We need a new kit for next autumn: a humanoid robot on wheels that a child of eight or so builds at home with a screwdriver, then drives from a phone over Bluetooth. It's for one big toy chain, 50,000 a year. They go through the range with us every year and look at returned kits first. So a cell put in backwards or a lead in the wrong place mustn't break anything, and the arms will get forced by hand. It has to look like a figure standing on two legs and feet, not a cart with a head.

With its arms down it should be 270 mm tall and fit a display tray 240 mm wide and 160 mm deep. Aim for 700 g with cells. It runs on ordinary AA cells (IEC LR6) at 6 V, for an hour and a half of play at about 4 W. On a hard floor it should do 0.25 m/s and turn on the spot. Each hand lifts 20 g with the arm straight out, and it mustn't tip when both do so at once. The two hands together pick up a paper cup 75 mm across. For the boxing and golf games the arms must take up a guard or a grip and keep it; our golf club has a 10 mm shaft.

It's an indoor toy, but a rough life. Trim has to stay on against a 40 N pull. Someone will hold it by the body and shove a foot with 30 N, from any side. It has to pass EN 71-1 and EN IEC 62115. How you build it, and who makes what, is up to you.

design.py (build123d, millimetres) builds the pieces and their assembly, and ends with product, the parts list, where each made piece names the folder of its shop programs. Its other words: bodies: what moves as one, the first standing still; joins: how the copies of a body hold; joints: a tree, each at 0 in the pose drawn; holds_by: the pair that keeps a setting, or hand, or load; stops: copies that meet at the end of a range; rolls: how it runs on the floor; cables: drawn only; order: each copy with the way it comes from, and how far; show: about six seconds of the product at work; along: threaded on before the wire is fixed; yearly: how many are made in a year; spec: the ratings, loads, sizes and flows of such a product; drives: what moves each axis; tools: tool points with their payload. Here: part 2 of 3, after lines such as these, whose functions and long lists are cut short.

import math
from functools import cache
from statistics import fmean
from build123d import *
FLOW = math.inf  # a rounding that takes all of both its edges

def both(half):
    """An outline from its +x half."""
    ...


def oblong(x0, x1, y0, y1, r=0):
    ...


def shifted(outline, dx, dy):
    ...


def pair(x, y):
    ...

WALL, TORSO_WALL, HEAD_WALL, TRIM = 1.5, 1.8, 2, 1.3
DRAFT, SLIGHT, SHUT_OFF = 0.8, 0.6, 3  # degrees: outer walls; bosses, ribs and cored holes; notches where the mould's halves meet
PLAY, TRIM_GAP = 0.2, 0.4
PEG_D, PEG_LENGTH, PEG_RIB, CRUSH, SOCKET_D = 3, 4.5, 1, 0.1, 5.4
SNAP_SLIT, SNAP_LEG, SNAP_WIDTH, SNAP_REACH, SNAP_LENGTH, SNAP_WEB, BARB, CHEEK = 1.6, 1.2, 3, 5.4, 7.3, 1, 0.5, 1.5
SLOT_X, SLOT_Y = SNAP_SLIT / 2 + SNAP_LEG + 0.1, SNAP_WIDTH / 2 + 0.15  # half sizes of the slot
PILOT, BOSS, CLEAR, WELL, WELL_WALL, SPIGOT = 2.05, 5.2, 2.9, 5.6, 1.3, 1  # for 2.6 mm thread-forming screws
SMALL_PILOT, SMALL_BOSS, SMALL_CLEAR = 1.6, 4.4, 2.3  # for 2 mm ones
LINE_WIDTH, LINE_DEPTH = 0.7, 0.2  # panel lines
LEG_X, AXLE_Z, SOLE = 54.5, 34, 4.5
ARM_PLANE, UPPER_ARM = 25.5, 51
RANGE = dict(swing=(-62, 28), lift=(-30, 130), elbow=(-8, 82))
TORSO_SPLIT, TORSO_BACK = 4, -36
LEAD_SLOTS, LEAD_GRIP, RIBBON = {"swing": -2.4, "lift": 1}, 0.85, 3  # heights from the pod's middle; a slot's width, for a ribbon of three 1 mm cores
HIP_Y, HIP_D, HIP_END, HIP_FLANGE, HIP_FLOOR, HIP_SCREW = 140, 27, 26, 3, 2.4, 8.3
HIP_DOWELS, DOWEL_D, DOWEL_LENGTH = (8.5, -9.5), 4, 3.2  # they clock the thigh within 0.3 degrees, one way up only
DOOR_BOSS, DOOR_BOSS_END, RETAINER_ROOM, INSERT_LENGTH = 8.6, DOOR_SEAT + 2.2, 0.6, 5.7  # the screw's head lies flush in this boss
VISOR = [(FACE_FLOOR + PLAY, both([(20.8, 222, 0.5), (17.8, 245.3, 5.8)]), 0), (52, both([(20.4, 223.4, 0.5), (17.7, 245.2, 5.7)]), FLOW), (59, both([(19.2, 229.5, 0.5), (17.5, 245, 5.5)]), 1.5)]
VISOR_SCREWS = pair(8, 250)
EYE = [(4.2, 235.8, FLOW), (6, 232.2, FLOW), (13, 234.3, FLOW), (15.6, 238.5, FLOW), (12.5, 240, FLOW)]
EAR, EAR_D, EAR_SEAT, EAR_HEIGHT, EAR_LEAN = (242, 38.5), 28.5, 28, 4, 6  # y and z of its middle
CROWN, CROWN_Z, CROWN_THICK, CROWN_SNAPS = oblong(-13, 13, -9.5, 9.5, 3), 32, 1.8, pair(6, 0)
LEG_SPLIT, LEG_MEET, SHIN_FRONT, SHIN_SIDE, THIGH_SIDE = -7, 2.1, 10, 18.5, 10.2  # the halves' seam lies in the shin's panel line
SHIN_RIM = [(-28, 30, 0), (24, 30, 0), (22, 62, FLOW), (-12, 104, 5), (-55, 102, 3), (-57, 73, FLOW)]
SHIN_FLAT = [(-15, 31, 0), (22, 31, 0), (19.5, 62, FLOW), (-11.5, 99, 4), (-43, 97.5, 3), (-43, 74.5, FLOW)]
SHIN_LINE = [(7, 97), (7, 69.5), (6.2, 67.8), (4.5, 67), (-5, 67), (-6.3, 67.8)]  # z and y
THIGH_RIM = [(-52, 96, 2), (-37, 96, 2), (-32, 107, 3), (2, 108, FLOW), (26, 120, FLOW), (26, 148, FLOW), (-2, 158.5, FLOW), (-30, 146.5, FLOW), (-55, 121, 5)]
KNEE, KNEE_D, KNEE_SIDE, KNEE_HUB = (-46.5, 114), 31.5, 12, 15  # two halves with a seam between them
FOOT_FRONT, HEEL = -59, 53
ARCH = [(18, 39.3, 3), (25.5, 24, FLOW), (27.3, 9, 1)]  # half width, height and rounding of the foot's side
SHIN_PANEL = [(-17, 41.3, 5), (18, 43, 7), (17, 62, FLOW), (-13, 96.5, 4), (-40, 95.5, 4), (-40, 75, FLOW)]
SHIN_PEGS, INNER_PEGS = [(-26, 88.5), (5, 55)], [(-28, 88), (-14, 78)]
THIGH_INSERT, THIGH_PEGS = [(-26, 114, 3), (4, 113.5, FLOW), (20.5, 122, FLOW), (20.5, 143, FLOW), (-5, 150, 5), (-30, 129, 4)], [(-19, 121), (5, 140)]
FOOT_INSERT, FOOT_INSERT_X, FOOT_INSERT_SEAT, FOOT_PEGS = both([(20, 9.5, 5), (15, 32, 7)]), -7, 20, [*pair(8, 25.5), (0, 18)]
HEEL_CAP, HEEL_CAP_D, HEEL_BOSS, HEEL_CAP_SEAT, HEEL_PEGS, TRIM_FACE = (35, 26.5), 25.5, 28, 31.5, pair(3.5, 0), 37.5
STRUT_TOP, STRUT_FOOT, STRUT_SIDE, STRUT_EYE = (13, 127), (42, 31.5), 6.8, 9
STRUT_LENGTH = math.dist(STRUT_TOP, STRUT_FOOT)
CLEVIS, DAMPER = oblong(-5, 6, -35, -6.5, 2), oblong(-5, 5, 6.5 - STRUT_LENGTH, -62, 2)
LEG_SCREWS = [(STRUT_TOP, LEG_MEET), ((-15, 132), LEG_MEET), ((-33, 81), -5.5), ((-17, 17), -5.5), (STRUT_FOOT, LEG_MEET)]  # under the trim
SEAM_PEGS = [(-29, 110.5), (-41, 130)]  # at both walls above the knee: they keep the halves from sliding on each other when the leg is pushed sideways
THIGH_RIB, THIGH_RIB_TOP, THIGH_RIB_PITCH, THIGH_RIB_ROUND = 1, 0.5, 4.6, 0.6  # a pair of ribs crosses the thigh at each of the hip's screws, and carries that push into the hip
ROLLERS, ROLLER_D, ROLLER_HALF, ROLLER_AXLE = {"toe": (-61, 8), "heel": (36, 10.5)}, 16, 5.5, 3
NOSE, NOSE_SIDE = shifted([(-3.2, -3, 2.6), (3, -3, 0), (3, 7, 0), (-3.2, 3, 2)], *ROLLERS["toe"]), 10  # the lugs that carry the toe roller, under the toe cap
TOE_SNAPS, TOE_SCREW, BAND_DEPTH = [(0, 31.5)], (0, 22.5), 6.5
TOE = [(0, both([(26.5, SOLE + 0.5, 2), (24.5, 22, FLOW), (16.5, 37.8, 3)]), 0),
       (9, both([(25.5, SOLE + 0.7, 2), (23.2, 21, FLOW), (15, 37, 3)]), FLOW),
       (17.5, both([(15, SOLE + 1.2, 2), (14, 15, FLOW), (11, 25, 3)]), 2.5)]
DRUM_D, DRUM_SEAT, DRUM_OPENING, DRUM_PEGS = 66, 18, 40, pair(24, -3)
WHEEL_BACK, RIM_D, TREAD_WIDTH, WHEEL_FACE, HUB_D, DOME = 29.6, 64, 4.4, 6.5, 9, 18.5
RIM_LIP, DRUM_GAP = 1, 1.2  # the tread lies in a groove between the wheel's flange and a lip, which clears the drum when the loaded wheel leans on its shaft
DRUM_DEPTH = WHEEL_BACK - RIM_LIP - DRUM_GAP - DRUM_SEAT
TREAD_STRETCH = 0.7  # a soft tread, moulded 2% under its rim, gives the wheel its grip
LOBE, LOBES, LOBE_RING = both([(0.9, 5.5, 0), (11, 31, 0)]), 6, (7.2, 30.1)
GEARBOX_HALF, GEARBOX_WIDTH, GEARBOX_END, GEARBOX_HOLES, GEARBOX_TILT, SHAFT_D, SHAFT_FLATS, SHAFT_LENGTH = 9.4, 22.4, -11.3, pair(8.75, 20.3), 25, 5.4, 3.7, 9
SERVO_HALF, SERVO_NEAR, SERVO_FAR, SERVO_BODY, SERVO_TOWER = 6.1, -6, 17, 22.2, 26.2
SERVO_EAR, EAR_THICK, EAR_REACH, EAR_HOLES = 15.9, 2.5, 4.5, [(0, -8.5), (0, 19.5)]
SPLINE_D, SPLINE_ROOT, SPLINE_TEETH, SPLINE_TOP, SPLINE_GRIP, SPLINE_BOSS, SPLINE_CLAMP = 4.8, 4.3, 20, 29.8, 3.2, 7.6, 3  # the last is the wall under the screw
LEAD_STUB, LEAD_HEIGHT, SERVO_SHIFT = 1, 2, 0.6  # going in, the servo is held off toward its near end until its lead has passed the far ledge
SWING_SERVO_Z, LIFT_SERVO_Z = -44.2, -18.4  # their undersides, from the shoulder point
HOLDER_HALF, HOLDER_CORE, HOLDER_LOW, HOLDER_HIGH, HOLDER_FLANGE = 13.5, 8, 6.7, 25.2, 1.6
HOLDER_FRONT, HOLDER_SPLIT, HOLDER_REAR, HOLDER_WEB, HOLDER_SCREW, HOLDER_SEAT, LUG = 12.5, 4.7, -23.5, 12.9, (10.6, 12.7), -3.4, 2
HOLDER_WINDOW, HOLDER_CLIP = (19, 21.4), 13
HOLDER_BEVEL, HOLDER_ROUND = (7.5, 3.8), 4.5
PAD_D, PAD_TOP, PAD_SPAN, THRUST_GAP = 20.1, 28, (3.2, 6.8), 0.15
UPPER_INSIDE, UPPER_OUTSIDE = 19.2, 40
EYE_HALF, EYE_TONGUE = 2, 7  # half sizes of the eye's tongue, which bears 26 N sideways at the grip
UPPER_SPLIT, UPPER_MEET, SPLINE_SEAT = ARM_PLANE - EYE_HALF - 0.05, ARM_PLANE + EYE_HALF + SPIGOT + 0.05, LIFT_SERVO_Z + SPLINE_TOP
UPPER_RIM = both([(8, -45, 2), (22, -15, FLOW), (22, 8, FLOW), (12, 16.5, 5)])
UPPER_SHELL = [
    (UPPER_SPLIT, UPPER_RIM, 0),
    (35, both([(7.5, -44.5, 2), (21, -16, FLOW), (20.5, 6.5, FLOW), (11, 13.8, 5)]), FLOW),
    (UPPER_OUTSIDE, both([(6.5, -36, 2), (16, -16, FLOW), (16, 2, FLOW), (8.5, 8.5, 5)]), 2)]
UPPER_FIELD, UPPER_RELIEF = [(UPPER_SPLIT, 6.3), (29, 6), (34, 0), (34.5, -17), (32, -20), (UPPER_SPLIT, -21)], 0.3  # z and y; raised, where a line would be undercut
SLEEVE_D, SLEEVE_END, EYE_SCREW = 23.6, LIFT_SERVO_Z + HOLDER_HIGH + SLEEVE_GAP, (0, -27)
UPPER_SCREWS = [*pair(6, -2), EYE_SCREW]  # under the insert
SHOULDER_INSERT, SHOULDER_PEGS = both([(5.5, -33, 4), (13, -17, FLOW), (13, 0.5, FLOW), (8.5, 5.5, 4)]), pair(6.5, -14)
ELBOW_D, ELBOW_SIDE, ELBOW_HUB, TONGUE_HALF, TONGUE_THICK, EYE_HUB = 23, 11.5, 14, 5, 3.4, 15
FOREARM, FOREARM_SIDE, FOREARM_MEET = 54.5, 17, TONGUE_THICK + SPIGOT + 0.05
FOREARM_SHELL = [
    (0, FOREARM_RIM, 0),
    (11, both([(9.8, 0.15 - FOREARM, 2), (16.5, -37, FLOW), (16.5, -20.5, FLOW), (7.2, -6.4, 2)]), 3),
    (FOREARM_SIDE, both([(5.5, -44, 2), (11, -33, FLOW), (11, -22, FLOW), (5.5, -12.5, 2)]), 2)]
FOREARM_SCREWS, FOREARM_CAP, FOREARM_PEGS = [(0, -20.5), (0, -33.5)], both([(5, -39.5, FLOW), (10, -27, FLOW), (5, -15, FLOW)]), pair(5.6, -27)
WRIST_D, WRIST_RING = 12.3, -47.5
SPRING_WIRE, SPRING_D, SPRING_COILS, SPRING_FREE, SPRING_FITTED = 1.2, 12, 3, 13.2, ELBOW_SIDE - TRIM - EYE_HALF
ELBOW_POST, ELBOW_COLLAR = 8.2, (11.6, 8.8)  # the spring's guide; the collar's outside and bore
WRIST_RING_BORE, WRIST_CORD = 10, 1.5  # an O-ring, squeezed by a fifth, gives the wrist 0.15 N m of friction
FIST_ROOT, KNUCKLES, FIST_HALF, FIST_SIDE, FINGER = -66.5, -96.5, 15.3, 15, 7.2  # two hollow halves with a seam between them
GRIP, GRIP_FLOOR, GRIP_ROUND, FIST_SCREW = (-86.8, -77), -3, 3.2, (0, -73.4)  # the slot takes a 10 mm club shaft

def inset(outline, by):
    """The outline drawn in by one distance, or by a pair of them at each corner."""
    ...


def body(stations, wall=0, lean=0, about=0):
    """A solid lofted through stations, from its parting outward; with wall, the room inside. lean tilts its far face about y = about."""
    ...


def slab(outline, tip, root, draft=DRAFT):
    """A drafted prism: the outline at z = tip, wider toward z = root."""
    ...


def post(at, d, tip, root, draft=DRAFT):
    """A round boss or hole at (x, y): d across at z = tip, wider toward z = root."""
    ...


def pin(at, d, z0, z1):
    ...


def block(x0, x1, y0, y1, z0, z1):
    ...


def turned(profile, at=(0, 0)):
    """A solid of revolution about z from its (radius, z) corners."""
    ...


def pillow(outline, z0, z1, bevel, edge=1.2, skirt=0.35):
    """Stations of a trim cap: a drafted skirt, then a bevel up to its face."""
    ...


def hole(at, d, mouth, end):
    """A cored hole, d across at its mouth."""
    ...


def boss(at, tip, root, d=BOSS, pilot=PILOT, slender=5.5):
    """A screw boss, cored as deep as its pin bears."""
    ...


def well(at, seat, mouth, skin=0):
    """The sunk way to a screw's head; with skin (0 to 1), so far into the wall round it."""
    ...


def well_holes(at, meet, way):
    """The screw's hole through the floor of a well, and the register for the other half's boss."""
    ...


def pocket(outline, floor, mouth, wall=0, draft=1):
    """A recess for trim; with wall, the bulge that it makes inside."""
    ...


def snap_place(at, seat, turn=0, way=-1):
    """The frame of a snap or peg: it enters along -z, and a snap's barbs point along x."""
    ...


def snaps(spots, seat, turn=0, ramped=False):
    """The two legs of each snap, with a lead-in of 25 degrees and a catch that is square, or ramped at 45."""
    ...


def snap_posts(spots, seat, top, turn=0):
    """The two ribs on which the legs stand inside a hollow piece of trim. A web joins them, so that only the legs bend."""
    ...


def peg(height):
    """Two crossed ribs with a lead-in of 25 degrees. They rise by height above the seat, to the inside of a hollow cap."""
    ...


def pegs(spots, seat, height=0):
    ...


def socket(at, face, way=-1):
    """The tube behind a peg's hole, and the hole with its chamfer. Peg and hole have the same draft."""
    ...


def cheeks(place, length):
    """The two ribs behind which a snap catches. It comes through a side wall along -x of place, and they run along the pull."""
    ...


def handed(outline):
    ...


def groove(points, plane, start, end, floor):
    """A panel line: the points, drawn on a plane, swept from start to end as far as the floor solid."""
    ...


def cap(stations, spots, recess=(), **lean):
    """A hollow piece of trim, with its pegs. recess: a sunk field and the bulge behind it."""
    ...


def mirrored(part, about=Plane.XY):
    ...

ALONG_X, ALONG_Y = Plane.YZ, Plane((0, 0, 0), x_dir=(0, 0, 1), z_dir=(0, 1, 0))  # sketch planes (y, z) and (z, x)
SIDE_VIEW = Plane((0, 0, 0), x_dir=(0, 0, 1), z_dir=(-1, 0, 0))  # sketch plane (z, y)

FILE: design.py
VISOR_BACK, VISOR_INSIDE = VISOR[0][0], VISOR[-1][0] - TRIM


def make_visor():
    with BuildPart() as part:
        add(body(VISOR))
        add(slab(oblong(-12, 12, 244.5, 253.5, 1), VISOR_BACK + TRIM, VISOR_BACK))
        add(body(VISOR, TRIM), mode=Mode.SUBTRACT)
        add([slab(inset(o, -0.1), 60, VISOR_INSIDE - 1) for o in handed(EYE)], mode=Mode.SUBTRACT)
        add([pin(at, CLEAR, VISOR_BACK - 1, VISOR_BACK + 2) for at in VISOR_SCREWS], mode=Mode.SUBTRACT)
    return part.part


def make_eyes():
    """Both eyes on one bridge, which the factory cements behind the visor."""
    with BuildPart() as part:
        add(slab(oblong(-15.5, 15.5, 232, 241, 1.5), VISOR_INSIDE - 1.6, VISOR_INSIDE))
        add([body([(VISOR_INSIDE, o, 0), (VISOR[-1][0] + 0.5, inset(o, 0.05), 0.5)]) for o in handed(EYE)])
    return part.part


def ear_form(wall=0):
    r = EAR_D / 2 - wall
    return turned([(0, -wall), (r + wall * 0.13, -wall), (r - 0.2, 1.8 - wall * 0.4), (r - 2.6 + wall * 0.6, EAR_HEIGHT - wall), (0, EAR_HEIGHT - wall)])


def make_ear():
    with BuildPart() as part:
        add(ear_form())
        fillet([e for e in part.edges().filter_by(GeomType.CIRCLE) if e.arc_center.Z > 1], 0.6)
        add(ear_form(TRIM), mode=Mode.SUBTRACT)
        add([*snap_posts([(0, 0)], 0, EAR_HEIGHT - 1, 90), *snaps([(0, 0)], 0, 90)])
    return part.part


def make_crown():
    """The strip on top of the head: z up, y back."""
    with BuildPart() as part:
        add(body([(0, CROWN, 0), (1, [(x * 0.995, y * 0.96, r) for x, y, r in CROWN], 0.4), (CROWN_THICK, inset(CROWN, 1), 0.5)]))
        add(snaps(CROWN_SNAPS, 0))
    return part.part


# ---------------------------------------------------------------- legs
AXLE = (0, AXLE_Z)
STRUT_PLACE = Location((*STRUT_TOP, 0), (0, 0, math.degrees(math.atan2(STRUT_FOOT[0] - STRUT_TOP[0], STRUT_TOP[1] - STRUT_FOOT[1]))))
GEARBOX_PLACE = Location((*AXLE, 0), (0, 0, GEARBOX_TILT))
GEARBOX_SCREWS = [tuple((GEARBOX_PLACE * Pos(*at)).position)[:2] for at in GEARBOX_HOLES]
HIP_SCREWS = [(x - TORSO_SPLIT, HIP_Y) for x, _ in pair(HIP_SCREW, 0)]
THIGH_DOWELS = [(-TORSO_SPLIT, HIP_Y + y) for y in HIP_DOWELS]
OUTER_SOCKETS = [*((at, THIGH_SIDE) for at in (KNEE, *THIGH_PEGS)), *((at, SHIN_SIDE) for at in SHIN_PEGS),
                 *(((x + FOOT_INSERT_X, y), FOOT_INSERT_SEAT) for x, y in FOOT_PEGS),
                 *(((x + HEEL_CAP[0], y + HEEL_CAP[1]), HEEL_CAP_SEAT) for x, y in HEEL_PEGS)]
INNER_SOCKETS = [(KNEE, -THIGH_SIDE, 1), *((at, -SHIN_SIDE, 1) for at in INNER_PEGS), *(((x, y + AXLE_Z), -DRUM_SEAT, 1) for x, y in DRUM_PEGS)]


def shin(side):
    return [(LEG_SPLIT, SHIN_RIM, 0), (SHIN_FRONT * side, inset(SHIN_RIM, 0.3 if side > 0 else 0.06), 1.2), (SHIN_SIDE * side, SHIN_FLAT, 1.5)]


def thigh(side):
    return [(LEG_SPLIT, THIGH_RIM, 0), *[(-LEG_SPLIT, inset(THIGH_RIM, 0.25), 1)] * (side > 0), (THIGH_SIDE * side, inset(THIGH_RIM, 2.5), 1)]


def foot(side):
    """The foot flares toward its sole, and its top rises a little toward the heel."""
    def outline(z, top, heel):
        draft = abs(z - LEG_SPLIT) * 0.011
        return inset([(FOOT_FRONT, SOLE, 1), (HEEL - heel, SOLE, 2), (HEEL - heel, top + (top - 9) * 0.1, 6), (FOOT_FRONT, top, 1)], draft)
    return [(LEG_SPLIT, outline(LEG_SPLIT, ARCH[0][1], 0), 0), *((z * side, outline(z * side, top, heel), r) for (z, top, r), heel in zip(ARCH, (0, 1, 5)))]


def leg_form(side, skin=0):
    """Thigh, shin and foot in one half: side 1 is the outer, -1 the inner."""
    wall = WALL * skin
    with BuildPart() as form:
        for limb in (foot, shin, thigh):
            add(body(limb(side), wall))
        if side > 0:
            add(pocket(shifted(FOOT_INSERT, FOOT_INSERT_X, 0), FOOT_INSERT_SEAT, 40, wall), mode=Mode.SUBTRACT)
            add(post(HEEL_CAP, HEEL_BOSS - 2 * wall, HEEL_CAP_SEAT - wall, 12))
            add([well(at, meet + WALL, 33, skin) for at, meet in LEG_SCREWS], mode=Mode.SUBTRACT)
        else:
            add(post(AXLE, DRUM_D + 2 * (PLAY + wall), wall - DRUM_SEAT, -40), mode=Mode.SUBTRACT)
            add(slab(oblong(-24 - wall, 24 + wall, 0, 15), wall - DRUM_SEAT, -40), mode=Mode.SUBTRACT)
    return form.part


ROLLER_FACE, ROLLER_BOSS, ROLLER_BORE = ROLLER_HALF + 0.3, ROLLER_AXLE + 2.6, ROLLER_AXLE + 0.35


def heel_seat(side):
    """The heel roller's bearing boss in one half"""
    return boss(ROLLERS["heel"], side * ROLLER_FACE, side * 32, ROLLER_BOSS, ROLLER_BORE)


def seam_socket(at):
    """A tube along the outer half's wall, with a chamfer at its mouth, for a peg of the inner half."""
    bore = PEG_D + 2 * PEG_LENGTH * math.tan(math.radians(SLIGHT))
    return boss(at, LEG_SPLIT, SHIN_SIDE, SOCKET_D, bore).cut(post(at, bore - 0.2, LEG_SPLIT + 0.4, LEG_SPLIT - 0.1, 45))


def toe_bore():
    return pin(ROLLERS["toe"], ROLLER_BORE, -NOSE_SIDE - 0.5, NOSE_SIDE + 0.5)


def leg_notches():
    """The openings for both ends of the strut, and for the rollers."""
    struts = [STRUT_PLACE * slab(inset(o, -PLAY), STRUT_SIDE + 0.1, LEG_SPLIT - 1, 3) for o in (CLEVIS, DAMPER)]
    r = ROLLER_D / 2 + 0.2
    return struts + [slab(oblong(x - r, x + r, 0, y + r if end == "toe" else SOLE + 3), ROLLER_FACE, LEG_SPLIT - 1, 3) for end, (x, y) in ROLLERS.items()]


def toe_rib():
    """It takes the toe cap's screw, and carries its pull to the foot's outer wall"""
    return slab(oblong(FOOT_FRONT - 1, FOOT_FRONT + 8, TOE_SCREW[1] - BOSS / 2, TOE_SCREW[1] + BOSS / 2), -BOSS / 2, 28, SLIGHT)


def toe_holes():
    """The slot for the toe cap's snap, the hole for its screw, and a recess that keeps the walls of the screw's rib even"""
    slots = [block(FOOT_FRONT - 40, FOOT_FRONT + depth, y - half, y + half, -SLOT_Y, SLOT_Y) for _, y in TOE_SNAPS for half, depth in ((SLOT_X, WALL + 0.5), (SLOT_X + 0.3, 0.3))]
    recess = slab(oblong(TOE_SCREW[1] - 1.1, TOE_SCREW[1] + 1.1, BOSS / 2, 21), FOOT_FRONT + 6.5, FOOT_FRONT - 1, SLIGHT)
    return [*slots, ALONG_X * hole((TOE_SCREW[1], 0), PILOT, FOOT_FRONT - 0.1, FOOT_FRONT + 6), ALONG_X * recess]


@cache
def make_leg_outer_left():
    trim = [socket(*seat) for seat in OUTER_SOCKETS]
    ribs = [rib for _, y in TOE_SNAPS for rib in cheeks(Pos(FOOT_FRONT, y) * Rot(0, 0, 180), 28)]
    ribs += [toe_rib(), *(seam_socket(at) for at in SEAM_PEGS)]
    with BuildPart() as part:
        add(leg_form(1))
        add(leg_form(1, 1).cut(*ribs, heel_seat(1), *(b for b, _ in trim)), mode=Mode.SUBTRACT)
        add([*(h for _, h in trim), *toe_holes(), *(h for at, meet in LEG_SCREWS for h in well_holes(at, meet, 1))], mode=Mode.SUBTRACT)
        add(slab(NOSE, NOSE_SIDE, ROLLER_FACE))
        add([*leg_notches(), toe_bore()], mode=Mode.SUBTRACT)
        add(groove(SHIN_LINE, SIDE_VIEW, 44, 60, body(shin(1), LINE_DEPTH)), mode=Mode.SUBTRACT)
    return part.part


def gearbox_cradle():
    """Six stepped ribs on which the gear case lies, and which centre its shaft on the bush within 0.2"""
    half, top = GEARBOX_WIDTH / 2, -GEARBOX_HALF + 2.2
    ribs = [oblong(half - 1.8, half + 1.8, y - 0.6, y + 0.6) for y in (-2, 14)] + [oblong(3.4, 4.6, GEARBOX_END - 1.8, GEARBOX_END + 1.8)]
    room = slab(inset(oblong(-half, half, GEARBOX_END, 30), -0.1), -GEARBOX_HALF, top + 0.1, 10)
    return [GEARBOX_PLACE * slab(o, top, -DRUM_SEAT, SLIGHT).cut(room) for rib in ribs for o in handed(rib)]


def thigh_ribs():
    """A rib on each side of both bosses for the hip's screws. The front pair leans, so that it also holds the nearest boss of the leg's screws."""
    rear, front = HIP_SCREWS
    (x, y), _ = LEG_SCREWS[1]
    lean, floor = math.degrees(math.atan2(x - front[0], front[1] - y)), WALL - THIGH_SIDE
    blades = [body([(floor - 0.2, inset(o, -1.6), 0), (floor + 0.15, inset(o, -0.1), THIGH_RIB_ROUND), (THIGH_RIB_TOP, o, 0)])
              for o in handed(shifted(oblong(-THIGH_RIB / 2, THIGH_RIB / 2, -35, 20), THIGH_RIB_PITCH / 2, 0))]
    return [place * blade for place in (Pos(*rear), Pos(*front) * Rot(0, 0, lean)) for blade in blades]


@cache
def make_leg_inner_left():
    trim = [socket(*seat) for seat in INNER_SOCKETS]
    bosses = [boss(at, meet, -30) for at, meet in LEG_SCREWS] + [heel_seat(-1)] + [b for b, _ in trim]
    bosses += [post(at, BOSS, -GEARBOX_HALF, -DRUM_SEAT) for at in GEARBOX_SCREWS] + [post(at, BOSS, 7 - THIGH_SIDE, -THIGH_SIDE) for at in HIP_SCREWS]
    bosses += [post(at, DOWEL_D + 2.8, LEG_SPLIT, -THIGH_SIDE) for at in THIGH_DOWELS] + gearbox_cradle()
    bosses += [post(AXLE, HUB_D + 3.5, -GEARBOX_HALF - 2, -DRUM_SEAT)]  # this bush stands clear of the wheel's hub, and catches it under a knock
    ribs = thigh_ribs()
    with BuildPart() as part:
        add(leg_form(-1))
        add(leg_form(-1, 1).cut(*bosses, *ribs, *(post(at, SOCKET_D, LEG_SPLIT, -SHIN_SIDE, SLIGHT) for at in SEAM_PEGS)), mode=Mode.SUBTRACT)
        add([rib & slab(inset(THIGH_RIM, WALL + 0.8), THIGH_RIB_TOP + 1, LEG_SPLIT - 0.5, SHUT_OFF) for rib in ribs])  # past the seam, clear of the outer half's wall
        add([snap_place(at, LEG_SPLIT, 0, 1) * peg(0) for at in SEAM_PEGS])
        add([b & block(-70, 70, SOLE + 0.3, 170, LEG_SPLIT, 5) for b in bosses if b.bounding_box().max.Z > LEG_SPLIT + 0.1])
        add([slab(NOSE, -NOSE_SIDE, LEG_SPLIT), post(ROLLERS["toe"], ROLLER_BOSS, -ROLLER_FACE, LEG_SPLIT)])
        add([*(h for _, h in trim), toe_bore(), post(AXLE, HUB_D + 0.8, -DRUM_SEAT - 0.5, -GEARBOX_HALF, SLIGHT), pin((-TORSO_SPLIT, HIP_Y), 9, -12, LEG_SPLIT)], mode=Mode.SUBTRACT)
        with BuildSketch(Plane.XY.offset(LEG_SPLIT)):  # a hole and a slot for the hip's dowels
            with Locations(THIGH_DOWELS[0]):
                Circle(DOWEL_D / 2 + 0.02)
            with Locations(THIGH_DOWELS[1]):
                SlotCenterToCenter(0.5, DOWEL_D + 0.04, rotation=90)
        extrude(amount=-DOWEL_LENGTH - 1, mode=Mode.SUBTRACT)
        add([*(hole(at, PILOT + 0.05, -GEARBOX_HALF + 0.5, -19) for at in GEARBOX_SCREWS), *(hole(at, PILOT + 0.1, -3, -11) for at in HIP_SCREWS)], mode=Mode.SUBTRACT)
    return part.part


def make_leg_outer_right():
    return mirrored(make_leg_outer_left())


def make_leg_inner_right():
    return mirrored(make_leg_inner_left())


def knee_form(wall=0):
    r, side, hub = KNEE_D / 2 - wall, KNEE_SIDE - wall, KNEE_HUB - wall
    with BuildPart() as form:
        with BuildSketch(Plane.XZ) as section:
            Polygon((0, -wall), (r, -wall), (r - 0.5, side), (7.5 - wall * 0.7, side), (5.5 - wall * 0.6, hub), (0, hub), align=None)
            fillet([v for v in section.vertices() if abs(v.X - r + 0.5) < 1e-6], 3.6 - wall)
            fillet([v for v in section.vertices() if v.Y > hub - 1e-6 and v.X > 1], 0.8)
        revolve(axis=Axis.Z)
    return form.part.moved(Pos(*KNEE))


def knee_notches():
    """Where thigh and shin enter the knee."""
    thigh_room = [(-52, 96, 0), (0, 96, 0), (0, 150, 0), *THIGH_RIM[-2:]]
    return [slab(inset(thigh_room, -PLAY), THIGH_SIDE + PLAY, -1, 3), slab(inset(SHIN_RIM, -PLAY), KNEE_SIDE + 1, -1, 3)]


@cache
def make_knee_cap_left():
    """Half of the knee's barrel, on the +x side of either leg."""
    with BuildPart() as part:
        add(knee_form())
        add(knee_form(WALL), mode=Mode.SUBTRACT)
        add(turned([(8.2, KNEE_SIDE + 0.1), (8.6, KNEE_SIDE - 0.6), (9.6, KNEE_SIDE - 0.6), (10, KNEE_SIDE + 0.1)], KNEE), mode=Mode.SUBTRACT)
        add(knee_notches(), mode=Mode.SUBTRACT)
        add(pegs([KNEE], THIGH_SIDE, KNEE_HUB - 1 - THIGH_SIDE))
    return part.part


def make_knee_cap_right():
    return mirrored(make_knee_cap_left())


THIGH_SHELL = pillow(THIGH_INSERT, THIGH_SIDE, THIGH_SIDE + 4.8, 3)
PANEL_SHELL, PANEL_TILT = pillow(SHIN_PANEL, SHIN_SIDE, 26, 3), dict(lean=-0.09, about=70)
INNER_SHELL, INNER_TILT = pillow(SHIN_PANEL, SHIN_SIDE, 24, 3), dict(lean=-0.06, about=70)
FOOT_SHELL = pillow(FOOT_INSERT, FOOT_INSERT_SEAT, TRIM_FACE, 4, 2, 0.45)


@cache
def make_thigh_insert_left():
    return cap(THIGH_SHELL, THIGH_PEGS)


def make_thigh_insert_right():
    return mirrored(make_thigh_insert_left())


@cache
def make_shin_panel_left():
    return cap(PANEL_SHELL, SHIN_PEGS, **PANEL_TILT)


def make_shin_panel_right():
    return mirrored(make_shin_panel_left())


def drum_notch(wall=0):
    return post(AXLE, DRUM_D + 0.6 + 2 * wall, SHIN_SIDE - 2, 30)


@cache
def make_calf_panel_right():
    """The panel on the inner side of the shin, which ends at the drum."""
    return cap(INNER_SHELL, INNER_PEGS, (drum_notch(), drum_notch(TRIM)), **INNER_TILT)


def make_calf_panel_left():
    return mirrored(make_calf_panel_right())


def make_foot_insert():
    return cap(FOOT_SHELL, FOOT_PEGS)


def heel_form(wall=0):
    r, top = HEEL_CAP_D / 2 - wall, TRIM_FACE - HEEL_CAP_SEAT - wall
    return turned([(0, -wall), (r, -wall), (r - 0.1, top - 2.8 + wall * 0.7), (r - 2 + wall * 0.6, top), (7.5 + wall * 0.6, top), (6.2 + wall * 0.6, top - 2), (0, top - 2)])


def make_heel_cap():
    with BuildPart() as part:
        add(heel_form())
        fillet([e for e in part.edges().filter_by(GeomType.CIRCLE) if e.center().Z > 1], 0.9)
        add(heel_form(TRIM), mode=Mode.SUBTRACT)
        add(pegs(HEEL_PEGS, 0, TRIM_FACE - HEEL_CAP_SEAT - 2.8))
    return part.part

def make_strut():
    """The dummy damper behind the knee: clevis, spring and cylinder. It hangs on two screw bosses of the leg."""
    top, low, web = CLEVIS[0][1], DAMPER[2][1], LEG_MEET - SPIGOT - 0.1
    turns = [top - 2 - 3 * k for k in range(8)]
    with BuildPart() as part:
        for outline in (CLEVIS, DAMPER):
            add(body([(0, outline, 0), (STRUT_SIDE, inset(outline, 0.15), 1)]))
            add(slab(inset(outline, 2.2), web, STRUT_SIDE + 1, 1), mode=Mode.SUBTRACT)
        add(slab([(-4, -30, 0), (-4, -20.5, 0), (-24, -14.8, 0.5), (-24, -16.3, 0.5)], web, 0))  # link toward the knee
        mirror(about=Plane.XY)
        coils = [(r, y + dy) for y in turns for r, dy in ((2, 0.9), (4.6, 0.6), (5, 0), (4.6, -0.6), (2, -0.9))]
        add(ALONG_Y * turned([(0, top + 1), (2, top + 1), *coils, (2, low - 1), (0, low - 1)]))
        with BuildSketch(Plane.XY.offset(-web)):
            for y, way in ((0, -1), (-STRUT_LENGTH, 1)):
                with Locations((0, y + way * 2)):
                    SlotCenterToCenter(4, STRUT_EYE, rotation=90)
                with Locations((0, y)):
                    Circle(BOSS / 2 + 0.15, mode=Mode.SUBTRACT)
        extrude(amount=2 * web)
    return part.part


def make_roller():
    """A barrel with two stub axles, cored from both sides"""
    r, axle, end = ROLLER_D / 2, ROLLER_AXLE / 2, ROLLER_HALF + 4
    with BuildPart() as part:
        with BuildSketch(Plane.XZ):
            with BuildLine():
                Polyline((r - 1.3, ROLLER_HALF), (r - 2.5, ROLLER_HALF), (r - 2.6, 0.9), (axle + 0.7, 0.9), (axle + 0.6, ROLLER_HALF),
                         (axle, ROLLER_HALF), (axle, end - 0.4), (axle - 0.4, end), (0, end), (0, 0))
                mirror(about=Plane.XZ)
                ThreePointArc((r - 1.3, ROLLER_HALF), (r, 0), (r - 1.3, -ROLLER_HALF))
            make_face()
        revolve(axis=Axis.Z)
    return part.part


def band_outline(grow, bottom):
    (x0, y0, r), (x1, y1, _), (x2, y2, _) = ARCH
    return inset(both([(x2 + 1.2, bottom + grow, 0), (x1 + 0.7, y1 + 0.5, FLOW), (x0, y0 + 0.3, r)]), -grow)


def band_room(wall, draft=SLIGHT):
    return slab(band_outline(PLAY + TRIM - wall, 0), TRIM - wall, -BAND_DEPTH - 1, draft)


def make_toe_band():
    """The dark arch over the foot's front; the toe roller, the toe cap's screw and the posts of its snap pass through its web."""
    arch = band_outline(PLAY + TRIM + 0.1, SOLE)
    with BuildPart() as part:
        add(body([(-BAND_DEPTH, arch, 0), (-0.2, inset(arch, 0.1), 0.8), (TRIM, inset(arch, [(0.15, 1), (1, 1), (1, 1), (1, 1), (1, 1), (1, 0.15)]), 0)]))
        add(band_room(TRIM), mode=Mode.SUBTRACT)
        add([pin(TOE_SCREW, CLEAR, -1, 3), *(block(-SLOT_Y, SLOT_Y, y - SLOT_X - BARB - PLAY, y + SLOT_X + BARB + PLAY, -1, 3) for _, y in TOE_SNAPS)], mode=Mode.SUBTRACT)
        add(block(-NOSE_SIDE - 0.4, NOSE_SIDE + 0.4, 0, ROLLERS["toe"][1] + ROLLER_D / 2 + 0.5, -1, 3), mode=Mode.SUBTRACT)
    return part.part


def toe_notch():
    """The opening in the toe cap's sole, for the roller and its lugs"""
    return slab(oblong(-NOSE_SIDE - 0.4, NOSE_SIDE + 0.4, 0, SOLE + 4), FOOT_FRONT - TRIM - ROLLERS["toe"][0] + ROLLER_D / 2 + 0.5, -0.5, 3)


def make_toe_cap():
    posts = snap_posts(TOE_SNAPS, -TRIM, 18, 90)
    with BuildPart() as part:
        add(body(TOE))
        add([body(TOE, WALL).cut(*posts, well(TOE_SCREW, WALL, 19, 1)), toe_notch()], mode=Mode.SUBTRACT)
        add([*(p & block(-30, 30, 0, 40, -TRIM, 0) for p in posts), *snaps(TOE_SNAPS, -TRIM, 90, ramped=True)])
        add([well(TOE_SCREW, WALL, 19), pin(TOE_SCREW, CLEAR, -1, WALL + 0.1)], mode=Mode.SUBTRACT)
    return part.part


def make_drum():
    """The fixed drum at the ankle, open toward the wheel."""
    with BuildPart() as part:
        add(hole((0, 0), DRUM_D, DRUM_DEPTH, 0))
        add(hole((0, 0), DRUM_D - 2 * TRIM, DRUM_DEPTH, TRIM), mode=Mode.SUBTRACT)
        Hole(DRUM_OPENING / 2)
        add(pegs(DRUM_PEGS, 0))
    return part.part


def wheel_lobes(wall=0):
    """Six lobes of one dome, with wedge-shaped notches between them."""
    floor, inner, outer = TREAD_WIDTH - 0.5, LOBE_RING[0] + wall * 1.3, LOBE_RING[1] - wall * 1.2
    with BuildPart() as dome:
        with BuildSketch(Plane.XZ):
            with BuildLine():
                crown, edge = (inner, DOME - wall * 1.1), (outer, WHEEL_FACE + 0.7)
                Polyline(crown, (inner - 0.4, floor), (outer + 0.1, floor), edge)
                Bezier(crown, (outer - 9.5, crown[1] - 2.2), edge)
            make_face()
        revolve(axis=Axis.Z)
    wedge = both([(0.7, 8.2, 0), (LOBE[1][0] - 1.6, LOBE[1][1], 0)]) if wall > 1 else inset(LOBE, wall)
    return [dome.part & Rot(0, 0, 360 / LOBES * k) * slab(wedge, DOME + 1, floor - 1, 2) for k in range(LOBES)]


SHAFT_END = GEARBOX_HALF + SHAFT_LENGTH - WHEEL_BACK
WHEEL_SEAT, WHEEL_WELL = SHAFT_END + 2, 4.4  # the screw's head lies deep in the hub


def make_wheel():
    r, hub_end = RIM_D / 2, GEARBOX_HALF + 1.1 - WHEEL_BACK
    with BuildPart() as part:
        with BuildSketch(Plane.XZ):
            Polygon((SMALL_CLEAR / 2, hub_end), (HUB_D / 2 - 0.5, hub_end), (HUB_D / 2 - 0.05, hub_end + 0.5), (HUB_D / 2 + 0.2, TREAD_WIDTH + 0.1), (r - 1.7, TREAD_WIDTH + 0.1), (r - 1.6, -RIM_LIP),
                    (r + 0.6, -RIM_LIP), (r + 1, 0.4 - RIM_LIP), (r + 1, -0.1), (r, -0.05), (r, TREAD_WIDTH + 0.05),
                    (r + 1, TREAD_WIDTH + 0.1), (r + 0.9, WHEEL_FACE - 0.6), (r + 0.3, WHEEL_FACE), (WHEEL_WELL / 2 + 0.2, WHEEL_FACE),
                    (WHEEL_WELL / 2, WHEEL_SEAT), (SMALL_CLEAR / 2, WHEEL_SEAT), align=None)
        revolve(axis=Axis.Z)
        add([lobe & block(-40, 40, -40, 40, WHEEL_FACE - 0.5, 30) for lobe in wheel_lobes()])
        add(wheel_lobes(TRIM), mode=Mode.SUBTRACT)
        with BuildSketch(Plane.XY.offset(SHAFT_END)):
            Circle(SHAFT_D / 2 + 0.04)
            Rectangle(SHAFT_D + 1, SHAFT_FLATS + 0.08, mode=Mode.INTERSECT)
        extrude(amount=-SHAFT_LENGTH, mode=Mode.SUBTRACT)
    return part.part


def make_tread():
    with BuildPart() as part:
        with BuildSketch(Plane.XZ) as section:
            with Locations((RIM_D / 2 - TREAD_STRETCH, 0)):
                Rectangle(AXLE_Z - RIM_D / 2 + TREAD_STRETCH, TREAD_WIDTH, align=(Align.MIN, Align.MIN))
            fillet(section.vertices().group_by(Axis.X)[-1], 0.8)
        revolve(axis=Axis.Z)
    return part.part


# ---------------------------------------------------------------- shoulders
IN_HOLDER = Plane.XZ.location.inverse()  # from the servo's frame to the holder's


def spline(z0, z1, play=0):
    radii = [(SPLINE_ROOT if k % 2 else SPLINE_D) / 2 + play for k in range(2 * SPLINE_TEETH)]
    return Solid.extrude(Face(Wire.make_polygon([Vector(r, 0, z0).rotate(Axis.Z, 180 / SPLINE_TEETH * k) for k, r in enumerate(radii)])), (0, 0, z1 - z0))


def spline_socket(floor):
    """The toothed socket with its lead-in, and the screw's hole."""
    mouth = floor - SPLINE_GRIP
    return [spline(mouth - 0.1, floor, 0.02), post((0, 0), SPLINE_ROOT - 0.2, mouth + 0.5, mouth - 0.1, 45), pin((0, 0), SMALL_CLEAR, floor - 1, floor + SPLINE_CLAMP + 1)]


def holder_pockets():
    """The servo's room above its ears, and the room below the two ledges that they are screwed to. The far ledge has a notch for the lead."""
    room = oblong(-SERVO_HALF - 0.15, SERVO_HALF + 0.15, SERVO_NEAR - EAR_REACH - SERVO_SHIFT - 0.1, SERVO_FAR + EAR_REACH + PLAY)
    ledge, gap = SERVO_EAR - 1.8, SERVO_SHIFT + 0.1
    window = [block(room[0][0], room[1][0], SERVO_NEAR - gap, SERVO_FAR + 0.15, ledge, SERVO_EAR), block(-2.4, 2.4, SERVO_FAR, SERVO_FAR + gap, ledge, SERVO_EAR)]
    above = slab(room, SERVO_EAR, 60, SLIGHT).fuse(*window, *(pin(at, SMALL_PILOT, SERVO_EAR - 6, SERVO_EAR) for at in EAR_HOLES))
    bosses = [slab(oblong(-2.2, 2.2, *ends, 1), SERVO_EAR - 6, SERVO_EAR, SLIGHT) for ends in ((SERVO_NEAR - 7, SERVO_NEAR - gap - 0.07), (SERVO_FAR + gap + 0.07, SERVO_FAR + 7))]
    below = [(x, y, HOLDER_ROUND * (y > 0)) for x, y, _ in room]
    return IN_HOLDER * above, IN_HOLDER * slab(below, ledge, -30, SLIGHT).cut(*bosses)


def make_servo_holder():
    """All four shoulder blocks: a channel on each side takes the lug of the torso or of the swing bracket."""
    outline = lambda half, draft: inset(oblong(-half, half, HOLDER_LOW, HOLDER_HIGH), draft)
    channel = oblong(HOLDER_CORE, 20, HOLDER_LOW + HOLDER_FLANGE, HOLDER_HIGH - HOLDER_FLANGE)
    with BuildPart() as part:
        add(slab(outline(HOLDER_HALF, 0.1), HOLDER_FRONT, HOLDER_SPLIT, math.degrees(math.atan(0.1 / (HOLDER_FRONT - HOLDER_SPLIT)))))
        add(body([(HOLDER_SPLIT, outline(HOLDER_HALF, 0), 0), (-6, outline(HOLDER_HALF, 0.1), 0), (HOLDER_REAR, outline(HOLDER_CORE + 0.4, 0.27), 0)]))
        for side in handed(channel):
            add([slab(side, HOLDER_SPLIT + 0.8, HOLDER_FRONT + 1), slab(side, HOLDER_SPLIT - 0.8, HOLDER_REAR - 1, SLIGHT)], mode=Mode.SUBTRACT)
        add([block(s * HOLDER_WEB, s * 20, channel[0][1], channel[2][1], HOLDER_SPLIT - 0.8, HOLDER_SPLIT + 0.8) for s in (1, -1)], mode=Mode.SUBTRACT)
        x, y = HOLDER_SCREW
        add([slab(o, HOLDER_SEAT, HOLDER_SPLIT, SLIGHT) for o in handed(oblong(HOLDER_CORE - 1, x + SMALL_BOSS / 2, y - SMALL_BOSS / 2, y + SMALL_BOSS / 2, 1.5))])
        add([pin(at, SMALL_PILOT, HOLDER_SEAT, HOLDER_SPLIT - 1.5) for at in pair(x, y)], mode=Mode.SUBTRACT)
        pads = [oblong(*sorted(s * z for z in PAD_SPAN), *sorted((t * (SERVO_HALF + 0.35), t * HOLDER_HALF))) for s in (1, -1) for t in (1, -1)]
        add([ALONG_Y * (slab(o, PAD_TOP, HOLDER_HIGH - 0.5) & post((0, 0), PAD_D, PAD_TOP, HOLDER_HIGH - 0.5)) for o in pads])
        add(holder_pockets(), mode=Mode.SUBTRACT)
        with BuildSketch(Plane((0, HOLDER_LOW, HOLDER_REAR), x_dir=(0, 0, 1), z_dir=(-1, 0, 0))):
            Polygon((0, 0), (HOLDER_BEVEL[0], 0), (0, HOLDER_BEVEL[1]), align=None)
        extrude(amount=HOLDER_HALF, both=True, mode=Mode.SUBTRACT)
        tail = block(-20, 20, 0, y, HOLDER_REAR - 1, HOLDER_REAR + HOLDER_BEVEL[0])
        add([slab(shifted(side, 0, -HOLDER_FLANGE), HOLDER_SPLIT - 0.8, HOLDER_REAR - 1, SLIGHT) & tail for side in handed(channel)], mode=Mode.SUBTRACT)
        add(block(-SERVO_HALF, SERVO_HALF, *HOLDER_WINDOW, HOLDER_FRONT - 3, HOLDER_FRONT + 1), mode=Mode.SUBTRACT)
        with BuildSketch(Plane.XY.offset(HOLDER_FRONT)):
            with Locations((1.2, HOLDER_CLIP)):
                RectangleRounded(4.6, 9.6, 0.8)
            with Locations((0, HOLDER_CLIP)):
                Rectangle(4.4, 5.6, mode=Mode.SUBTRACT)
        extrude(amount=1)
        add([slab(shifted(oblong(-0.8, 0.4, -0.7, 0.7, 0.3), 0, HOLDER_CLIP + y), HOLDER_FRONT + 2.4, HOLDER_FRONT + 0.5, 3) for y in (3.8, -3.8)])  # its two hooks
    return part.part


BRACKET_Z, BRACKET_LOW, BRACKET_HALF, DISC_D = SWING_SERVO_Z + SPLINE_TOP, SWING_SERVO_Z + PAD_TOP + THRUST_GAP, 10.5, PAD_D + 0.3
BRACKET_SCREW = (LIFT_SERVO_Z + HOLDER_SCREW[1], -HOLDER_SCREW[0])  # x and z


def bracket_hole():
    return ALONG_Y * pin(BRACKET_SCREW[::-1], SMALL_CLEAR, -HOLDER_SEAT - 0.5, 40)


@cache
def make_swing_bracket_left():
    """From the shoulder point: it sits on the swing servo's spline and carries the lift holder"""
    x0, x1 = LIFT_SERVO_Z + HOLDER_LOW + HOLDER_FLANGE + 0.1, LIFT_SERVO_Z + HOLDER_HIGH - HOLDER_FLANGE - 0.1
    with BuildPart() as part:
        add(block(x0, x1, -BRACKET_HALF, BRACKET_HALF, BRACKET_LOW, -HOLDER_WEB))
        add([post((0, 0), DISC_D, BRACKET_LOW, BRACKET_Z), post((0, 0), SPLINE_BOSS, BRACKET_Z - SPLINE_GRIP, BRACKET_LOW)])
        add(slab(oblong(x0 + 0.05, x1 - 0.05, -HOLDER_SEAT + 0.05, LUG - HOLDER_SEAT - 0.05), -HOLDER_CORE - 0.05, -HOLDER_WEB, 0.55))
        add(slab(oblong(BRACKET_SCREW[0] + SMALL_BOSS / 2 + 0.3, x1 - 0.1, 1 - HOLDER_SPLIT, 1 - HOLDER_SEAT), -HOLDER_CORE - 0.05, -HOLDER_WEB, SLIGHT))  # fills the holder's channel
        for start, end in ((x0 + 0.1, BRACKET_SCREW[0] - SMALL_BOSS / 2), (BRACKET_SCREW[0] + SMALL_BOSS / 2, BRACKET_SCREW[0] + SMALL_BOSS)):  # buttresses beside the screw's head
            add(slab(oblong(start, end, 1 - HOLDER_SEAT, BRACKET_HALF - 0.2), -HOLDER_CORE - 0.1, -HOLDER_WEB, SLIGHT))
        add([*spline_socket(BRACKET_Z), post((0, 0), 4.2, BRACKET_Z + SPLINE_CLAMP, 0), bracket_hole()], mode=Mode.SUBTRACT)
    return part.part


def make_swing_bracket_right():
    return mirrored(make_swing_bracket_left(), Plane.YZ)


# ---------------------------------------------------------------- arms: both share every piece
UPPER_PLATE = [(UPPER_SPLIT, UPPER_RIM, 0), (UPPER_INSIDE, inset(UPPER_RIM, 0.8), 1.2)]


def saddle(y, wall, tip, root):
    return post((0, y), ELBOW_D + 0.8 + 2 * wall, tip, root, SLIGHT)


def upper_outer_form(skin=0):
    with BuildPart() as form:
        add(body(UPPER_SHELL, WALL * skin))
        add([saddle(-UPPER_ARM, WALL * skin, UPPER_SPLIT - 2, 45), *(well(at, UPPER_MEET + WALL, 42, skin) for at in UPPER_SCREWS)], mode=Mode.SUBTRACT)
    return form.part


def eye_notch():
    return slab(oblong(-EYE_TONGUE - 0.05, EYE_TONGUE + 0.05, -UPPER_ARM + 8, EYE_SCREW[1] - 6), ARM_PLANE + EYE_HALF + 0.05, UPPER_SPLIT - 1, SHUT_OFF)


def make_upper_arm_outer():
    trim = [socket(at, UPPER_OUTSIDE) for at in SHOULDER_PEGS]
    with BuildPart() as field:
        with BuildSketch(SIDE_VIEW):
            Polygon(*UPPER_FIELD, align=None)
        extrude(amount=30, both=True)
        add(body(UPPER_SHELL, -UPPER_RELIEF), mode=Mode.INTERSECT)
        add(body(UPPER_SHELL, WALL / 2), mode=Mode.SUBTRACT)
    with BuildPart() as part:
        add([upper_outer_form(), *field.solids()])
        add(upper_outer_form(1).cut(*(b for b, _ in trim)), mode=Mode.SUBTRACT)
        add([*(h for _, h in trim), *(h for at in UPPER_SCREWS for h in well_holes(at, UPPER_MEET, 1))], mode=Mode.SUBTRACT)
        add(eye_notch(), mode=Mode.SUBTRACT)
    return part.part


def upper_inner_form(skin=0):
    wall = WALL * skin
    with BuildPart() as form:
        add(body(UPPER_PLATE, wall))
        add(post((0, 0), SLEEVE_D - 2 * wall + 0.8 * bool(skin), SPLINE_SEAT + wall if skin else SLEEVE_END, UPPER_INSIDE + 3, 5))
        add(saddle(-UPPER_ARM, wall, UPPER_SPLIT + 2, 15), mode=Mode.SUBTRACT)
    return form.part


def make_upper_arm_inner():
    """It is splined and screwed to the lift servo's shaft; its sleeve runs round the holder's pads, just clear of the holder's face."""
    bosses = [boss(at, UPPER_MEET, SPLINE_SEAT) for at in UPPER_SCREWS] + [boss(EYE_SCREW, UPPER_SPLIT, UPPER_INSIDE, BOSS + 2.4, BOSS - 1)]
    with BuildPart() as part:
        add(upper_inner_form())
        add(upper_inner_form(1).cut(post((0, 0), 8.5, SPLINE_SEAT + SPLINE_CLAMP, SPLINE_SEAT), *bosses), mode=Mode.SUBTRACT)
        add([b & block(-30, 30, -50, 30, UPPER_SPLIT, 40) for b in bosses[:-1]])
        add(hole((0, 0), SLEEVE_D - 3, SLEEVE_END - 0.1, SPLINE_SEAT), mode=Mode.SUBTRACT)
        add(post((0, 0), SPLINE_BOSS, SPLINE_SEAT - SPLINE_GRIP, SPLINE_SEAT + 0.3))
        add(spline_socket(SPLINE_SEAT), mode=Mode.SUBTRACT)
    return part.part


SHOULDER_SHELL = pillow(SHOULDER_INSERT, UPPER_OUTSIDE, UPPER_OUTSIDE + 3.5, 2.2, 1)


def make_shoulder_insert():
    return cap(SHOULDER_SHELL, SHOULDER_PEGS)


ELBOW_BORE, CUP_RIM = ELBOW_D - 2 * TRIM, EYE_HALF + 0.25


def make_elbow_eye():
    """The middle disc of the elbow, fast in the upper arm. The forearm's tongue meets the ends of its cut-out"""
    screw = UPPER_ARM + EYE_SCREW[1]
    with BuildPart() as part:
        with BuildSketch(Plane.XY.offset(-EYE_HALF)) as outline:
            Circle(ELBOW_D / 2)
            low, high = RANGE["elbow"]
            for angle in (low, low + 30, high - 30, high):
                Rectangle(2 * TONGUE_HALF, ELBOW_D, rotation=-angle, align=(Align.CENTER, Align.MAX), mode=Mode.SUBTRACT)
            Circle(EYE_HUB / 2)
            with Locations((0, EYE_HUB / 2)):
                Rectangle(2 * EYE_TONGUE, screw + TONGUE_HALF - EYE_HUB / 2, align=(Align.CENTER, Align.MIN))
            fillet(outline.vertices().group_by(Axis.Y)[-1], TONGUE_HALF)
            with Locations((0, 0), (0, screw)):
                Circle(BOSS / 2 + 0.15, mode=Mode.SUBTRACT)
        extrude(amount=2 * EYE_HALF)
    return part.part


def elbow_cup():
    """What both cups of the elbow share: the barrel with its hub, and the tongue that the forearm's halves trap. Two ribs widen the tongue's stop faces."""
    r, face, screw = ELBOW_D / 2, CUP_RIM, FOREARM_SCREWS[0][1]
    with BuildPart() as part:
        with BuildSketch(Plane.XZ) as section:
            Polygon((r, face), (r - 0.2, ELBOW_SIDE), (5.2, ELBOW_SIDE), (5, ELBOW_HUB), (0, ELBOW_HUB), (0, ELBOW_SIDE - TRIM), (ELBOW_BORE / 2 - 0.2, ELBOW_SIDE - TRIM), (ELBOW_BORE / 2, face), align=None)
            fillet([v for v in section.vertices() if v.Y > ELBOW_SIDE - 1e-6 and (v.X > 6 or 1 < v.X < 5.1)], 0.9)
        revolve(axis=Axis.Z)
        with BuildSketch():
            Rectangle(2 * TONGUE_HALF, -screw, align=(Align.CENTER, Align.MAX))
            with Locations((0, screw)):
                Circle(TONGUE_HALF)
                Circle(BOSS / 2 + 0.15, mode=Mode.SUBTRACT)
            Circle(ELBOW_BORE / 2 + 0.05, mode=Mode.SUBTRACT)
        extrude(amount=TONGUE_THICK)
        rib = [(TONGUE_HALF - 2.2, -10.3, 0), (TONGUE_HALF - 0.02, -9.4, 0), (TONGUE_HALF - 0.02, -6.1, 0), (TONGUE_HALF - 2.2, -7.3, 0)]
        add([slab(o, 0, ELBOW_SIDE - 1, SLIGHT) for o in handed(rib)])
    return part.part


ELBOW_MEET = EYE_HALF + SPIGOT + 0.3


def make_elbow_cup_outer():
    with BuildPart() as part:
        add(elbow_cup())
        add(post((0, 0), ELBOW_POST, ELBOW_MEET - SPIGOT, ELBOW_SIDE - 1))
        add([well((0, 0), ELBOW_MEET + WALL, ELBOW_HUB + 1), *well_holes((0, 0), ELBOW_MEET, 1)], mode=Mode.SUBTRACT)
    return part.part


def make_elbow_cup_inner():
    with BuildPart() as part:
        add(elbow_cup())
        add(post((0, 0), BOSS, -ELBOW_MEET, ELBOW_SIDE - 1, SLIGHT))
        add(boss((0, 0), EYE_HALF, ELBOW_SIDE - 1, *ELBOW_COLLAR))  # the spring presses the eye on this collar
        add(hole((0, 0), PILOT, -ELBOW_MEET, ELBOW_HUB - 2), mode=Mode.SUBTRACT)
        mirror(about=Plane.XY, mode=Mode.REPLACE)
    return part.part


def make_elbow_spring():
    with BuildPart() as part:
        with BuildSketch():
            Circle(SPRING_D / 2)
            Circle(SPRING_D / 2 - SPRING_WIRE, mode=Mode.SUBTRACT)
        extrude(amount=SPRING_FITTED)
    return part.part


def forearm_form(skin=0, wells=False):
    with BuildPart() as form:
        add(body(FOREARM_SHELL, WALL * skin))
        add([saddle(0, WALL * skin, -2, 20), *(well(at, FOREARM_MEET + WALL, 19, skin) for at in FOREARM_SCREWS if wells)], mode=Mode.SUBTRACT)
    return form.part


def forearm_notches():
    """The wrist's two bearings, and the notch for the elbow's tongue."""
    bore = WRIST_D / 2 + 0.15
    return [ALONG_Y * turned([(0, -FOREARM - 1.5), (bore, -FOREARM - 0.6), (bore, WRIST_RING + 3), (0, WRIST_RING + 3)]),
            slab(oblong(-TONGUE_HALF - 0.05, TONGUE_HALF + 0.05, -15.5, -8), TONGUE_THICK + 0.05, -1, SHUT_OFF)]


def forearm_half(inside, wells=False):
    rib = slab(oblong(-20, 20, WRIST_RING - 1.3, WRIST_RING + 1.3), 0, 18, SLIGHT)
    with BuildPart() as part:
        add(forearm_form(0, wells))
        add(forearm_form(1, wells).cut(rib, *inside), mode=Mode.SUBTRACT)
        add(forearm_notches(), mode=Mode.SUBTRACT)
    return part.part


def make_forearm_outer():
    trim = [socket(at, FOREARM_SIDE) for at in FOREARM_PEGS]
    with BuildPart() as part:
        add(forearm_half([b for b, _ in trim], wells=True))
        add([*(h for _, h in trim), *(h for at in FOREARM_SCREWS for h in well_holes(at, FOREARM_MEET, 1))], mode=Mode.SUBTRACT)
    return part.part


def make_forearm_inner():
    bosses = [boss(at, -FOREARM_MEET, 18, slender=10) for at in FOREARM_SCREWS]
    with BuildPart() as part:
        add(forearm_half([*bosses, boss(FOREARM_SCREWS[0], TONGUE_THICK + 0.05, 18, BOSS + 2.4, BOSS - 1)]))
        add([b & block(-30, 30, -50, 0, -10, 0) for b in bosses])
        mirror(about=Plane.XY, mode=Mode.REPLACE)
    return part.part


def make_forearm_cap():
    with BuildPart() as part:
        add(body([(FOREARM_SIDE, FOREARM_CAP, 0), (FOREARM_SIDE + 1.8, inset(FOREARM_CAP, 0.1), 0.8)]))
        add(pegs(FOREARM_PEGS, FOREARM_SIDE))
        add([pin(at, 1.4, FOREARM_SIDE + 1.4, FOREARM_SIDE + 3) for at in ((0, -18.5), *pair(4, -33))], mode=Mode.SUBTRACT)
    return part.part


FIST_RIM = oblong(-FIST_HALF, FIST_HALF, KNUCKLES, FIST_ROOT, 1.8)
FIST_BACK = [(0, FIST_RIM, 0), (7, inset(FIST_RIM, 0.15), 3), (FIST_SIDE, oblong(0.5 - FIST_HALF, FIST_HALF - 0.5, KNUCKLES + 0.6, FIST_ROOT - 6, 1.8), 2)]
FIST_PALM = [(0, FIST_RIM, 0), (FIST_SIDE - 2, inset(FIST_RIM, 0.25), 0.6), (FIST_SIDE, oblong(0.4 - FIST_HALF, FIST_HALF - 0.4, KNUCKLES + 2.5, FIST_ROOT - 0.4, 1.6), 0.6)]


def wrist(skin):
    """The stepped collar, and the journal with its flange and O-ring groove that turns in the forearm."""
    r, end, seat = WRIST_D / 2, -FOREARM - 0.15, WRIST_RING_BORE / 2 + 0.1
    if skin:
        bore = seat - 1.6 * skin
        return ALONG_Y * turned([(0, FIST_ROOT - 3), (9.8 - 1.8 * skin, FIST_ROOT - 3), (8.3 - 1.8 * skin, end - 0.3 - 2 * skin),
                                 (bore, end - 2 * skin), (bore, WRIST_RING + 2.5 + skin), (0, WRIST_RING + 3.1 + skin)])
    flange = WALL + 0.4 - FOREARM
    return ALONG_Y * turned([(0, FIST_ROOT - 3.5), (10, FIST_ROOT - 3.5), (10, end - 6.8), (9.2, end - 6), (8.5, end - 5.9), (8.5, end - 0.6), (8, end - 0.05),
                             (r, end), (r, flange), (r + 1.2, flange + 0.05), (r + 1.2, flange + 1.7), (r, flange + 1.75),
                             (r, WRIST_RING - 1), (seat, WRIST_RING - 0.95), (seat, WRIST_RING + 0.95), (r, WRIST_RING + 1), (r, WRIST_RING + 2.4), (0, WRIST_RING + 2.5)])


def fist_form(palm, skin=0):
    wall = WALL * skin
    with BuildPart() as form:
        add(body(FIST_PALM if palm else FIST_BACK, wall))
        add(wrist(skin) & block(-20, 20, -100, 0, -wall / 2, 20))
        if palm:
            add(body([(20, oblong(-20, 20, GRIP[0] - wall - 0.15, GRIP[1] + wall + 0.15), 0), (-GRIP_FLOOR - wall, oblong(-20, 20, GRIP[0] - wall, GRIP[1] + wall), GRIP_ROUND + wall * 0.6)]), mode=Mode.SUBTRACT)
        else:
            add(well(FIST_SCREW, SPIGOT + WALL, 17, skin), mode=Mode.SUBTRACT)
    return form.part


def finger_grooves():
    """Between the fingers, whose edges are rounded off into them."""
    notch = lambda x, depth: shifted(both([(3.2 * depth, -0.5 * depth, 0), (0.8 * depth, 0.3 * depth, 0), (0, depth, 0)]), x, KNUCKLES)
    return [slab(notch(x, depth), -1, FIST_SIDE + 1, 1) for x, depth in ((0, 0.75), (FINGER, 0.75), (-FINGER, 0.75), (FINGER + 5.2, 0.25), (-FINGER - 5.2, 0.25))]


def make_fist_back():
    with BuildPart() as part:
        add(fist_form(False))
        add([fist_form(False, 1), *finger_grooves(), *well_holes(FIST_SCREW, SPIGOT, 1)], mode=Mode.SUBTRACT)
        with BuildSketch(Plane.XZ.offset(-KNUCKLES + 1)), Locations(*((x, FIST_SIDE + 0.7) for x in (0, FINGER, -FINGER))):
            Rectangle(2, 2, rotation=45)
        extrude(amount=-18, mode=Mode.SUBTRACT)
    return part.part


def make_fist_palm():
    screw = boss(FIST_SCREW, -SPIGOT, FIST_SIDE, slender=6.2)
    with BuildPart() as part:
        add(fist_form(True))
        add([fist_form(True, 1).cut(screw), *finger_grooves()], mode=Mode.SUBTRACT)
        add(screw & block(-30, 30, -100, 0, -10, 0))
        mirror(about=Plane.XY, mode=Mode.REPLACE)
    return part.part


# ---------------------------------------------------------------- bought parts
def make_screw(d, length, head, height, point=True):
    """A pan head screw with a cross recess."""
    tip = (d * 0.1, d * 0.8) if point else (d * 0.38, d * 0.12)
    with BuildPart() as part:
        with BuildSketch(Plane.XZ):
            Polygon((0, -length), (tip[0], -length), (d / 2, tip[1] - length), (d / 2, 0), (head / 2, 0), (head / 2, height * 0.55), (head / 3, height), (0, height), align=None)
        revolve(axis=Axis.Z)
        with BuildSketch(Plane.XY.offset(height)):
            Rectangle(head / 2, d / 4)
            Rectangle(d / 4, head / 2)
        extrude(amount=-height / 2, mode=Mode.SUBTRACT)
    return part.part


def make_insert():
    with BuildPart() as part:
        with BuildSketch():
            Circle(2)
            Circle(1.5, mode=Mode.SUBTRACT)
        extrude(amount=-INSERT_LENGTH)
    return part.part


def make_retainer():
    with BuildPart() as part:
        with BuildSketch():
            Circle(3)
            Circle(1.48, mode=Mode.SUBTRACT)
        extrude(amount=0.5)
    return part.part


def make_o_ring(bore, cord):
    with BuildPart() as part:
        Torus((bore + cord) / 2, cord / 2)
    return part.part


def make_servo_case():
    with BuildPart() as part:
        add(block(-SERVO_HALF, SERVO_HALF, SERVO_NEAR, SERVO_FAR, 0, SERVO_BODY))
        fillet(part.edges().filter_by(Axis.Z), 0.8)
        add(block(-SERVO_HALF + 0.2, SERVO_HALF - 0.2, SERVO_NEAR - EAR_REACH, SERVO_FAR + EAR_REACH, SERVO_EAR, SERVO_EAR + EAR_THICK))
        add(block(-RIBBON / 2 - 0.1, RIBBON / 2 + 0.1, SERVO_FAR, SERVO_FAR + LEAD_STUB, LEAD_HEIGHT - 0.6, LEAD_HEIGHT + 0.6))  # the root of its lead
        with BuildSketch(Plane.XY.offset(SERVO_BODY)):
            Circle(SERVO_HALF - 0.2)
            with Locations((0, 6.3)):
                Circle(2.7)
        extrude(amount=SERVO_TOWER - SERVO_BODY)
        add([pin((0, 0), 4.9, SERVO_BODY - 2, SERVO_TOWER), *(pin(at, 2.2, 0, SERVO_TOWER) for at in EAR_HOLES)], mode=Mode.SUBTRACT)
        add([pin((x, y), 2.4, 0, 0.6) for x in (4.2, -4.2) for y in (SERVO_NEAR + 1.9, SERVO_FAR - 1.9)], mode=Mode.SUBTRACT)  # its four case screws
    return part.part


def make_servo_output():
    """The splined shaft."""
    with BuildPart() as part:
        add([pin((0, 0), SPLINE_D, SERVO_BODY - 1.95, SERVO_TOWER), spline(SERVO_TOWER, SPLINE_TOP, -0.005)])
        add(pin((0, 0), SMALL_PILOT, SPLINE_TOP - 6, SPLINE_TOP), mode=Mode.SUBTRACT)
    return part.part


def make_gearmotor_case():
    """The gear case with the 130 motor strapped to it, its end cap and its two tags."""
    half = GEARBOX_WIDTH / 2
    with BuildPart() as part:
        add(block(-half, half, GEARBOX_END, 25.5, -GEARBOX_HALF, GEARBOX_HALF))
        fillet(part.edges().filter_by(Axis.Z).group_by(Axis.Y)[0], 5)
        add(block(-2.5, 2.5, -16, -11, -1.3, 1.3))
        for radius, flats, y0, y1 in ((half, 17, 25, 37), (10, 15, 37, 46), (9.6, 14.4, 46, 50.5), (4.8, 15, 50.5, 52.7)):
            with BuildSketch(Plane.XZ.offset(-y0)):
                Circle(radius)
                Rectangle(30, flats, mode=Mode.INTERSECT)
            extrude(amount=y0 - y1)
        add([block(x - 0.75, x + 0.75, 47, 50, 7, 9) for x in (4.5, -4.5)])
        add([pin((0, 0), SHAFT_D + 0.1, -GEARBOX_HALF, GEARBOX_HALF - 1.5), pin((0, -13.8), 2.6, -2, 2), *(pin(at, 3, -10, 10) for at in GEARBOX_HOLES)], mode=Mode.SUBTRACT)
        add(pin((0, 0), 7.2, -1, 1), mode=Mode.SUBTRACT)
    return part.part
